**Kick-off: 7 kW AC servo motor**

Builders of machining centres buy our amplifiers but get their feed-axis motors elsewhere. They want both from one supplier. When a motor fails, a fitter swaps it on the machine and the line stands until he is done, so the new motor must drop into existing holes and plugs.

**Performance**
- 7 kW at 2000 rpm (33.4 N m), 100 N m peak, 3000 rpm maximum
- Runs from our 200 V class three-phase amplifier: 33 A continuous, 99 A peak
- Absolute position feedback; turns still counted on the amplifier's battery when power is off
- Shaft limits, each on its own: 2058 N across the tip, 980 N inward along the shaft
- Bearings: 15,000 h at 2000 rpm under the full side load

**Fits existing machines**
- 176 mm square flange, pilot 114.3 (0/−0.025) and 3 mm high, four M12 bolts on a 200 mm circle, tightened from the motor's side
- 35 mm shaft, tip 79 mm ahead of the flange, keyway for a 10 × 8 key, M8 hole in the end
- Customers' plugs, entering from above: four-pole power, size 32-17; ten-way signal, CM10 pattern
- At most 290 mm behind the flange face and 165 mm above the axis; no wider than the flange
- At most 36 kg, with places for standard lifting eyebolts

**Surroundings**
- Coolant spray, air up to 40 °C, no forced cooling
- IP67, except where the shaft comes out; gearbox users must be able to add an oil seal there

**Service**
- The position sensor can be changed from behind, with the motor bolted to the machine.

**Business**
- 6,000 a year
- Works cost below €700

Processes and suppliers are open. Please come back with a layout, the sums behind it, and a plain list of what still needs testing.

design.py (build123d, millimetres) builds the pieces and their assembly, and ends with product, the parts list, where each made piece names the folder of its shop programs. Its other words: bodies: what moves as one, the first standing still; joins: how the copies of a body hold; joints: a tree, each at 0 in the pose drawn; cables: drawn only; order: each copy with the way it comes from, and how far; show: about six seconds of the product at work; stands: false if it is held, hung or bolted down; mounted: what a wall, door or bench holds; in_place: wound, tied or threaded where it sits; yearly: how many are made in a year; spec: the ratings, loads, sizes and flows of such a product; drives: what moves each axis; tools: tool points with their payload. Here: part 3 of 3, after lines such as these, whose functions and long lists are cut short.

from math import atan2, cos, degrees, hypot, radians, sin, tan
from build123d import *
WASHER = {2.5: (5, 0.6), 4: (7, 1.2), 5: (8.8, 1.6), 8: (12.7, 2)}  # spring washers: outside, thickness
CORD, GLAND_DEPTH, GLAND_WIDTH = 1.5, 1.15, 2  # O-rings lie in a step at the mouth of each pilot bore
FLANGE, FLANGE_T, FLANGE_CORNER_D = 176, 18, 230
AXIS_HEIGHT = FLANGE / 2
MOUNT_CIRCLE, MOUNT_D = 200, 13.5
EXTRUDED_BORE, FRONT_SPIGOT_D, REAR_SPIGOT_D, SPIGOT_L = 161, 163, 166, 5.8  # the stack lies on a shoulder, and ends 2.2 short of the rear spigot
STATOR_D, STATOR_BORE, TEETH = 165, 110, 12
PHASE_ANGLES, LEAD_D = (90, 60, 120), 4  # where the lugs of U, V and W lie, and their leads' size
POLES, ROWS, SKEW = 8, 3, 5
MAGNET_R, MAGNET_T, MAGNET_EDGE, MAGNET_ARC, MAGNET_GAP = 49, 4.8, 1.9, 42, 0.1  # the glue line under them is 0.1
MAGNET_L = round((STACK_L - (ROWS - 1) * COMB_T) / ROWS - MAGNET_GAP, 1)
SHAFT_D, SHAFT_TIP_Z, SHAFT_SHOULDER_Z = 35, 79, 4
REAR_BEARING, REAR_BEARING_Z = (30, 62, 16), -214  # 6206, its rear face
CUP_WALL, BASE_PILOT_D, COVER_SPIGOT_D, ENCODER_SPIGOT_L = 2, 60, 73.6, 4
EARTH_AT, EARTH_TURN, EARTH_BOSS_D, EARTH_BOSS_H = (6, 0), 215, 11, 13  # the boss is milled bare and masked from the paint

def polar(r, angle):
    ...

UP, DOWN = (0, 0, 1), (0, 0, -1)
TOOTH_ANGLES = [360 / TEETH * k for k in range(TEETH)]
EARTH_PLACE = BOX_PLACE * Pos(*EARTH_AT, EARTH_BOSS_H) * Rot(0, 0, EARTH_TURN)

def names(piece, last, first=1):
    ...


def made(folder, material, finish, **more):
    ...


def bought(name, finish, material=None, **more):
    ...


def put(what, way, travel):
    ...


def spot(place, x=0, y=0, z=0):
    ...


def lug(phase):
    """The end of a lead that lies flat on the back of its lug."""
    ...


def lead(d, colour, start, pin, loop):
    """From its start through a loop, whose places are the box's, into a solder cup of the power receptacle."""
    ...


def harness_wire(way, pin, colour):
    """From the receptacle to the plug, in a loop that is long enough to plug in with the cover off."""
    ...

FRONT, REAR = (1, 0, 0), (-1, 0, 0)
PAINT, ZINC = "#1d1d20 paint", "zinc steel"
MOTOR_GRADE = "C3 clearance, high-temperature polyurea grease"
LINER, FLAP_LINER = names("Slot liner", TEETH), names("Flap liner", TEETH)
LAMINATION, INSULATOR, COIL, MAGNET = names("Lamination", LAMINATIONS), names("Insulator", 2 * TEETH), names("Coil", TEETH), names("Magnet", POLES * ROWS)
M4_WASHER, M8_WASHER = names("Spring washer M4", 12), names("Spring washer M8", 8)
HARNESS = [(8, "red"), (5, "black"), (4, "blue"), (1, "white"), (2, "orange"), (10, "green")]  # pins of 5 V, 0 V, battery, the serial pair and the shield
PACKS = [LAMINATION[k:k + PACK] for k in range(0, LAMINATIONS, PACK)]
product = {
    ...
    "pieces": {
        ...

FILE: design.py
        "Box gasket": made("box_gasket", "rubber FKM", "black rubber"),
        "Power gasket": made("power_gasket", "rubber FKM", "black rubber"),
        "Magnet": bought(f"sintered NdFeB arc magnet N45UH, coated, R{MAGNET_R} x {MAGNET_T} x {MAGNET_L}", "nickel", "neodymium", grams=53),
        "Magnet band": bought("aramid banding tape with epoxy, class F", "#d8cc8e plastic", "aramid", grams=36),
        "Front bearing inner ring": bought(f"deep groove ball bearing 6308-2RS, 40x90x23, {MOTOR_GRADE}, polyacrylate seals", "steel", "bearing steel 100Cr6", grams=190),
        "Front bearing outer ring": bought(f"deep groove ball bearing 6308-2RS, 40x90x23, {MOTOR_GRADE}, polyacrylate seals", "steel", "bearing steel 100Cr6", grams=440),
        "Rear bearing inner ring": bought(f"deep groove ball bearing 6206-2RS, 30x62x16, {MOTOR_GRADE}, polyacrylate seals", "steel", "bearing steel 100Cr6", grams=65),
        "Rear bearing outer ring": bought(f"deep groove ball bearing 6206-2RS, 30x62x16, {MOTOR_GRADE}, polyacrylate seals", "steel", "bearing steel 100Cr6", grams=135),
        "Encoder bearing inner ring": bought(f"deep groove ball bearing 6800-2Z, 10x19x5, {MOTOR_GRADE}", "steel", "bearing steel 100Cr6", grams=1.8),
        "Encoder bearing outer ring": bought(f"deep groove ball bearing 6800-2Z, 10x19x5, {MOTOR_GRADE}", "steel", "bearing steel 100Cr6", grams=3.6),
        "Circlip": bought("circlip DIN 471 40x1.75", "blackened steel", "spring steel", flexible=True),
        "Snap ring": bought("snap ring SB 19 for bores, without lugs", "blackened steel", "spring steel", flexible=True),
        "Wave spring": bought("wave spring for a 62 bearing, 61x51x0.6, 4 high", "blackened steel", "spring steel", flexible=True),
        "Encoder spring": bought("wave spring for a 19 bearing, 18.7x15.5x0.15, 1.7 high", "blackened steel", "spring steel", flexible=True),
        # Each O-ring is the stock size under its spigot, and is drawn stretched
        **{f"{piece} O-ring": bought(f"ORING {int(d - 0.4)}x{CORD}", "black rubber", "rubber FKM")
           for piece, d in (("Front", FRONT_SPIGOT_D), ("Rear", REAR_SPIGOT_D), ("Base", BASE_PILOT_D), ("Cover", COVER_SPIGOT_D))},
        "Bearing O-ring": bought(f"ORING {REAR_BEARING[1]}x{CORD}", "black rubber", "rubber FKM"),  # greased, so that the bearing slides under its spring
        "Bracket dowel": bought("ISO2338 6x14", "steel"),
        "Base dowel": bought("ISO2338 3x8", "steel"),
        "Code disc": bought("chrome-on-glass code disc 48x16x1, absolute and sine tracks", "clear", "glass", grams=4),
        "Emitter": bought("collimated infrared LED, 850 nm, 50 mA, TO-18 with lens", "nickel", "steel", grams=0.3),
        "Read head": bought("opto array with reticle, 3.3 V, sine and absolute tracks", "clear", "glass", grams=0.04),
        "Count magnet": bought("MAGNET 6x2.5", "nickel"),
        "Board header": bought("pin header, 2 ways, 2.54 pitch", "black plastic", "PBT-GF30", grams=0.05),
        "Header pin": bought("pin header, 2 ways, 2.54 pitch", "gold", "brass C260", grams=0.04),
        "Header socket": bought("socket strip, 2 ways, 2.54 pitch, 8.5 high", "black plastic", "PBT-GF30", grams=0.1),
        "Socket contact": bought("socket strip, 2 ways, 2.54 pitch, 8.5 high", "gold", "phosphor bronze", grams=0.05),
        "Board socket": bought("JST GH socket SM06B-GHS-TB, 6 ways, keyed", "#efe8d2 plastic", "PA6", grams=0.3),
        "Harness plug": bought("JST GH plug GHR-06V-S, 6 ways, keyed", "white plastic", "PBT-GF30", grams=0.2),
        "Signal shell": bought("signal receptacle CM10-R10P, 10 ways, IP67", "nickel", "zinc", grams=9),
        "Signal insert": bought("signal receptacle CM10-R10P, 10 ways, IP67", "black plastic", "PBT-GF30", grams=1),
        "Signal pin": bought("signal receptacle CM10-R10P, 10 ways, IP67", "gold", "brass C360", grams=0.1),

        "Power shell": bought("power receptacle CE05-2A32-17PD, 4 pins, 80 A 500 V, IP67", "#202022 paint", "aluminium A380", grams=58),  # the insert that insulates the pins is drawn in one with it
        "Power pin": bought("power receptacle CE05-2A32-17PD, 4 pins, 80 A 500 V, IP67", "silver", "brass C360", grams=6),
        "Earth terminal": bought("crimp ring terminal R5.5-5", "tin", "copper", grams=1.4),
        "Front screw": bought("ISO4762 M8x30", ZINC),
        "Rear screw": bought("ISO4762 M8x50", ZINC),
        "Retainer screw": bought("ISO4762 M4x30", ZINC),
        "Box screw": bought("ISO4762 M5x18", ZINC),
        "Power screw": bought("ISO4762 M4x12", ZINC),
        "Base screw": bought("ISO4762 M4x16", ZINC),
        "Cover screw": bought("ISO7045 M4x14", ZINC),
        "Earth screw": bought("ISO7045 M5x10", ZINC),
        "Board screw": bought("ISO7045 M3x6", ZINC),
        "Emitter screw": bought("ISO7045 M2.5x6", ZINC),
        "Signal screw": bought("ISO7045 M2.5x6", ZINC),
        **{f"Spring washer M{d}": bought(f"spring washer DIN 7980 M{d}", ZINC, "spring steel") for d in WASHER},
    },
    "bodies": {
        "stator": ["Frame-1"],
        # The coupling slides by hundredths as it turns, and the encoder's shaft has bearings of its own; both count with the rotor
        "rotor": ["Shaft-1", "Rotor core-1", *names("Balance ring", 2), *MAGNET, *names("Magnet comb", 2), "Magnet band-1", "Front bearing inner ring-1", "Circlip-1", "Rear bearing inner ring-1",
                  "Coupling fork-1", "Coupling slider-1", "Coupling disc-1", "Encoder shaft-1", *names("Encoder bearing inner ring", 2), "Bearing sleeve-1", "Code disc-1", "Count magnet-1"],
    },
    "joins": [
        *[[a, b, "weld"] for a, b in zip(LAMINATION, LAMINATION[1:])],  # laser seams in the grooves of the rim; the dimples that interlock each pack aren't drawn
        *[[lamination, "Frame-1", "press"] for lamination in LAMINATION],  # the frame is shrunk on
        # The winding's varnish bonds film, insulators, coils and links wherever they touch; only some of these bonds are listed
        *[[film, LAMINATION[0], "glue"] for film in LINER + FLAP_LINER],
        *[[insulator, LAMINATION[-1 if n < TEETH else 0], "glue"] for n, insulator in enumerate(INSULATOR)],
        *[[coil, INSULATOR[n + end], "glue"] for n, coil in enumerate(COIL) for end in (0, TEETH)],
        *[["Link carrier-1", insulator, "glue"] for insulator in INSULATOR[TEETH::3]],
        ["Star link-1", "Link carrier-1", "glue"], *[[f"Link spacer-{n}", f"Phase link-{n}", "glue"] for n in (1, 2, 3)],
        # The links are fused: each tab is hot-crimped round its tail
        *[[coil, "Star link-1", "crimp"] for coil in COIL],
        *[[coil, f"Phase link-{phase + 1}", "crimp"] for phase, a in enumerate(PHASE_ANGLES) for coil, b in zip(COIL, TOOTH_ANGLES) if (a - b) % 90 == 0],
        ["Rotor core-1", "Shaft-1", "press"], *[[ring, "Rotor core-1", how] for ring in names("Balance ring", 2) for how in ("press", "glue")],  # the magnets' epoxy bonds the rings too
        *[[magnet, other, "glue"] for magnet in MAGNET for other in ("Rotor core-1", "Magnet band-1")], *[[comb, "Rotor core-1", "glue"] for comb in names("Magnet comb", 2)],
        ["Front bearing inner ring-1", "Shaft-1", "press"], ["Rear bearing inner ring-1", "Shaft-1", "press"], ["Circlip-1", "Shaft-1", "snap"],
        ["Coupling fork-1", "Shaft-1", "glue"], ["Coupling disc-1", "Encoder shaft-1", "glue"],  # oil-tolerant retaining compound for 180 C takes up the play at the flats
        *[[ring, "Encoder shaft-1", "press"] for ring in names("Encoder bearing inner ring", 2)],
        ["Encoder bearing outer ring-2", "Encoder base-1", "glue"], ["Snap ring-1", "Encoder base-1", "snap"],
        ["Code disc-1", "Encoder shaft-1", "glue"], ["Count magnet-1", "Encoder shaft-1", "glue"],
        ["Bracket dowel-1", "Front bracket-1", "press"], ["Bracket dowel-2", "Rear bracket-1", "press"], ["Base dowel-1", "Rear bracket-1", "press"],
        *[[part, "Emitter board-1", "solder"] for part in (*names("Header pin", 2), "Emitter-1")],
        *[[part, "Encoder board-1", "solder"] for part in (*names("Socket contact", 2), "Board socket-1", "Read head-1")],
        ["Harness plug-1", "Board socket-1", "press"],  # the plug is held by its latch, which isn't drawn
        # Screws without a spring washer are set with thread lock; it also seals the retainer's screws under their heads
        *[[screw, part, "glue"] for screw in names("Retainer screw", 3) for part in ("Bearing retainer-1", "Front bracket-1")],
        *[[screw, "Encoder base-1", "glue"] for screw in names("Board screw", 3) + names("Emitter screw", 2)],
    ],
    "joints": [{"name": "shaft", "type": "hinge", "on": "stator", "moves": "rotor", "at": [0, 0, AXIS_HEIGHT], "axis": list(FRONT)}],
    # Direct drive. Hot, the magnets link 0.13 Vs with a phase: 34 N m at 33 A and 100 N m at 99 A, with 131 and 143 V between leads at 2000 rpm; 3000 rpm at most
    "drives": [{"joint": "shaft", "by": ["Coil-1", "Magnet-1"], "rated": 33.4, "peak": 100, "speed": 18000, "brake": False}],
    "tools": [{"on": "Shaft-1", "at": [SHAFT_TIP_Z, 0, AXIS_HEIGHT], "payload_kg": 210}],
    # Power: three phases from the amplifier, 200 V class, 33 A (99 A peak): U, V, W at pins A, B, C of the power receptacle, by leads of 5.5 mm2
    #   to the lugs of the phase links, where they are fused; each link feeds four coils in parallel, which meet in the star link. Pin D is earth, with
    #   an M5 screw of its own on a bare boss in the box, and all housing pieces meet on bare metal. The leads lie in loops round that boss:
    #   the receptacle lifts 55 and turns over for soldering, and a phase's lead is 110 to 170 long.
    # Encoder: 5 V, 0.1 A from the amplifier, and 3.6 V, 20 uA from its battery, at the signal receptacle, by the harness to the encoder board,
    #   which answers on the RS-485 pair; the header takes 5 V, 20 mA on to the emitter board.
    # There is no brake or fan: the heat leaves by the frame and the flange. Breaker, overload trip, forced stop and dynamic braking lie in the amplifier and its cabinet.
    "cables": [
        lead(LEAD_D, "red", (lug(0), UP), "A",
             [((-20.5, -4, -1.5), (-0.1, 0.5, 0.85)), ((-14, 14.5, 6.5), (0.6, 0.8, -0.15)), ((13, 19, 10), (0.75, -0.65, 0.15)), ((16, 1, 12), (-0.45, -0.8, 0.2))]),
        lead(LEAD_D, "white", (lug(1), (0, *polar(1, 140))), "B",
             [((-16.5, 2.5, -2.5), (-0.2, -0.7, 0.7)), ((10, -18.5, 7), (1, 0.3, -0.2)), ((19, 13, 6), (-0.65, 0.75, -0.05)), ((-2, 14.5, 7), (-0.75, -0.65, 0.1))]),
        lead(LEAD_D, "black", (lug(2), (0, *polar(1, 15))), "C",
             [((-21.5, -14, -15.5), (0.45, 0.6, 0.65)), ((-11.5, -19, 15), (0.65, -0.6, 0.35)), ((18.5, -12.5, 13), (0.35, 0.8, -0.5)), ((11, 6.5, 7), (-0.85, 0.5, 0.05))]),
        lead(3.6, "green", (spot(EARTH_PLACE, 12, 0, 2.8), (*polar(1, EARTH_TURN), 0)), "D",
             [((-17.5, -7.5, 12), (-0.8, 0.55, -0.4)), ((-21.5, 9.5, 8.5), (0.4, 0.9, 0.15)), ((-3.5, 18, 11.5), (0.95, -0.35, 0.05))]),
        *[harness_wire(way, pin, colour) for way, (pin, colour) in enumerate(HARNESS)],
    ],
    # Each spring washer comes captive on its screw, and is put here just before it
    "order": [
        *[{"group": f"pack {n + 1}", "steps": [{"put": pack[:1]}, *[put(lamination, FRONT, 2) for lamination in pack[1:]]]} for n, pack in enumerate(PACKS)],
        {"group": "winding", "steps": [
            {"put": ["@pack 1"]}, *[put(f"@pack {n + 1}", FRONT, 2) for n in range(1, len(PACKS))],
            put(INSULATOR[:TEETH], FRONT, 10), put(INSULATOR[TEETH:], REAR, 10), put(LINER, FRONT, 180), put(FLAP_LINER, FRONT, 180),
            # The chain of teeth is rolled open at its open seam and wound; the liners' flaps are folded over the coils, and it is closed and welded. Here it stays closed
            {"put": COIL, "in_place": "wound"},
            put("Link carrier-1", REAR, 15), put("Star link-1", REAR, 15),
            *[put(f"{piece}-{n}", REAR, 15) for n in (1, 2, 3) for piece in ("Link spacer", "Phase link")]]},
        {"group": "rotor", "steps": [
            {"put": ["Shaft-1"]}, put("Rotor core-1", REAR, 200),  # the bare core is shrunk on at 220 C, and cools before anything is bonded to it
            put("Balance ring-2", REAR, 35),
            # The magnets are laid on unmagnetised, row by row between the combs' fingers
            *[step for row in range(ROWS) for step in (
                *[put(f"Magnet comb-{row + 1}", FRONT, 280)] * (row < ROWS - 1),
                *[put(MAGNET[row * POLES + pole], (0, *polar(1, 360 / POLES * pole + SKEW * (row - 1))), 10) for pole in range(POLES)])],
            put("Balance ring-1", FRONT, 125),
            {"put": ["Magnet band-1"], "in_place": "wound"}]},  # then it is magnetised, and balanced to G2.5 with a half key in the keyway
        {"group": "flange", "steps": [
            {"put": ["Front bracket-1"]}, put(["Front bearing inner ring-1", "Front bearing outer ring-1"], REAR, 30), put("Bearing retainer-1", REAR, 10),
            put(names("Retainer screw", 3), FRONT, 40), put("Bracket dowel-1", REAR, 15), put("Front O-ring-1", REAR, 20)]},
        {"group": "front end", "steps": [
            {"put": ["@rotor"]}, put(["Rear bearing inner ring-1", "Rear bearing outer ring-1"], REAR, 30),
            put("@flange", FRONT, 120),  # pressed on by the bearing's inner ring, through the shaft hole
            put("Circlip-1", FRONT, 95), put("Coupling fork-1", REAR, 10)]},
        {"group": "rear end", "steps": [
            {"put": ["Rear bracket-1"]}, put("Bracket dowel-2", FRONT, 15), put("Base dowel-1", REAR, 10), put("Wave spring-1", FRONT, 35),
            put("Bearing O-ring-1", FRONT, 20), put("Rear O-ring-1", FRONT, 10)]},
        {"group": "read head", "steps": [{"put": ["Encoder board-1"]}, put("Board socket-1", REAR, 5), put("Read head-1", FRONT, 5), put(["Header socket-1", *names("Socket contact", 2)], FRONT, 8)]},
        {"group": "emitter", "steps": [{"put": ["Emitter board-1"]}, put("Emitter-1", REAR, 8), put(["Board header-1", *names("Header pin", 2)], REAR, 8)]},
        {"group": "spindle", "steps": [{"put": ["Encoder shaft-1"]}, put(["Encoder bearing inner ring-2", "Encoder bearing outer ring-2"], FRONT, 20)]},
        {"group": "encoder", "steps": [
            {"put": ["Encoder base-1"]}, put("Snap ring-1", FRONT, 15), put("@emitter", REAR, 20), put(names("Emitter screw", 2), REAR, 20), put("@spindle", REAR, 25),
            # The front bearing is pressed by its inner ring against the sleeve, with the shaft's end backed; only the spring loads the balls
            put("Bearing sleeve-1", FRONT, 15), put("Encoder spring-1", FRONT, 15), put(["Encoder bearing inner ring-1", "Encoder bearing outer ring-1"], FRONT, 15),
            put("Coupling disc-1", FRONT, 10),
            put("Code disc-1", REAR, 10),  # its tracks are centred to 0.002 under a microscope while the shaft turns, and then the glue is cured
            put("Count magnet-1", REAR, 10),
            put("@read head", REAR, 12), put(names("Board screw", 3), REAR, 12),  # the board is trimmed on its signals before the screws are tightened
            put("Base O-ring-1", FRONT, 10)]},
        {"group": "cover", "steps": [
            {"put": ["Encoder cover-1"]}, put("Signal gasket-1", UP, 5), put(["Signal shell-1", "Signal insert-1", *names("Signal pin", 10)], UP, 15),
            put(names("Spring washer M2.5", 4), UP, 12), put(names("Signal screw", 4), UP, 18)]},
        {"put": ["Frame-1"]}, put("@winding", REAR, 180),  # into the hot frame, with its lugs upward
        put("@front end", FRONT, 210), put(M8_WASHER[:4], FRONT, 15), put(names("Front screw", 4), FRONT, 45),
        put("@rear end", REAR, 35), put(M8_WASHER[4:], REAR, 5), put(names("Rear screw", 4), REAR, 55),  # the leads are threaded through its slot while it stands off, and drawn in as it seats
        put("Box gasket-1", UP, 12), put("Connector box-1", UP, 10), put(names("Spring washer M5", 4), UP, 35), put(names("Box screw", 4), UP, 50),
        put("Earth terminal-1", UP, 35), put("Spring washer M5-5", UP, 35), put("Earth screw-1", UP, 40),
        put("Power gasket-1", UP, 5), put(["Power shell-1", *names("Power pin", 4)], UP, 15), put(M4_WASHER[:4], UP, 25), put(names("Power screw", 4), UP, 40),
        # The slider's four tongues and the slots of fork and disc get a film of high-temperature polyurea grease, which keeps the leaves' beads from wearing
        # With the keyway level, and the disc's slots toward the base's dowel hole, the coupling engages. The encoder's angle to the poles is then measured and stored in it
        put("Coupling slider-1", REAR, 15), put("@encoder", REAR, 15), put(M4_WASHER[4:8], REAR, 20), put(names("Base screw", 4), REAR, 35),
        put("Cover O-ring-1", REAR, 25), put("Harness plug-1", UP, 8), put("@cover", REAR, 25), put(M4_WASHER[8:12], REAR, 30), put(names("Cover screw", 4), REAR, 45),
    ],
    "show": [{"move": {"shaft": 90}, "seconds": 0.8}, {"move": {"shaft": 270}, "seconds": 1}, {"move": {"shaft": -90}, "seconds": 1.4}, {"move": {"shaft": 990}, "seconds": 3, "steady": True}],
    "stands": False,
    "mounted": ["Front bracket-1"],
    "spec": {
        "size": [342.5, FLANGE, 237], "grams": 32000, "volts": 200, "watts": 7000,
        "ip": 67,  # the body; as on such motors without the optional oil seal, not where the shaft passes through
        "mates": [["Front bracket-1", f"PCD {MOUNT_CIRCLE}"], ["Shaft-1", "M8"]],
        # The limits of the shaft's loads; each holds on its own
        "loads": [{"on": "Shaft-1", "newtons": 2058, "way": list(DOWN), "at": [SHAFT_TIP_Z, 0, AXIS_HEIGHT]},
                  {"on": "Shaft-1", "newtons": 980, "way": list(REAR), "at": [SHAFT_TIP_Z, 0, AXIS_HEIGHT]}, {"joint": "shaft", "newton_metres": 100}],
    },
}
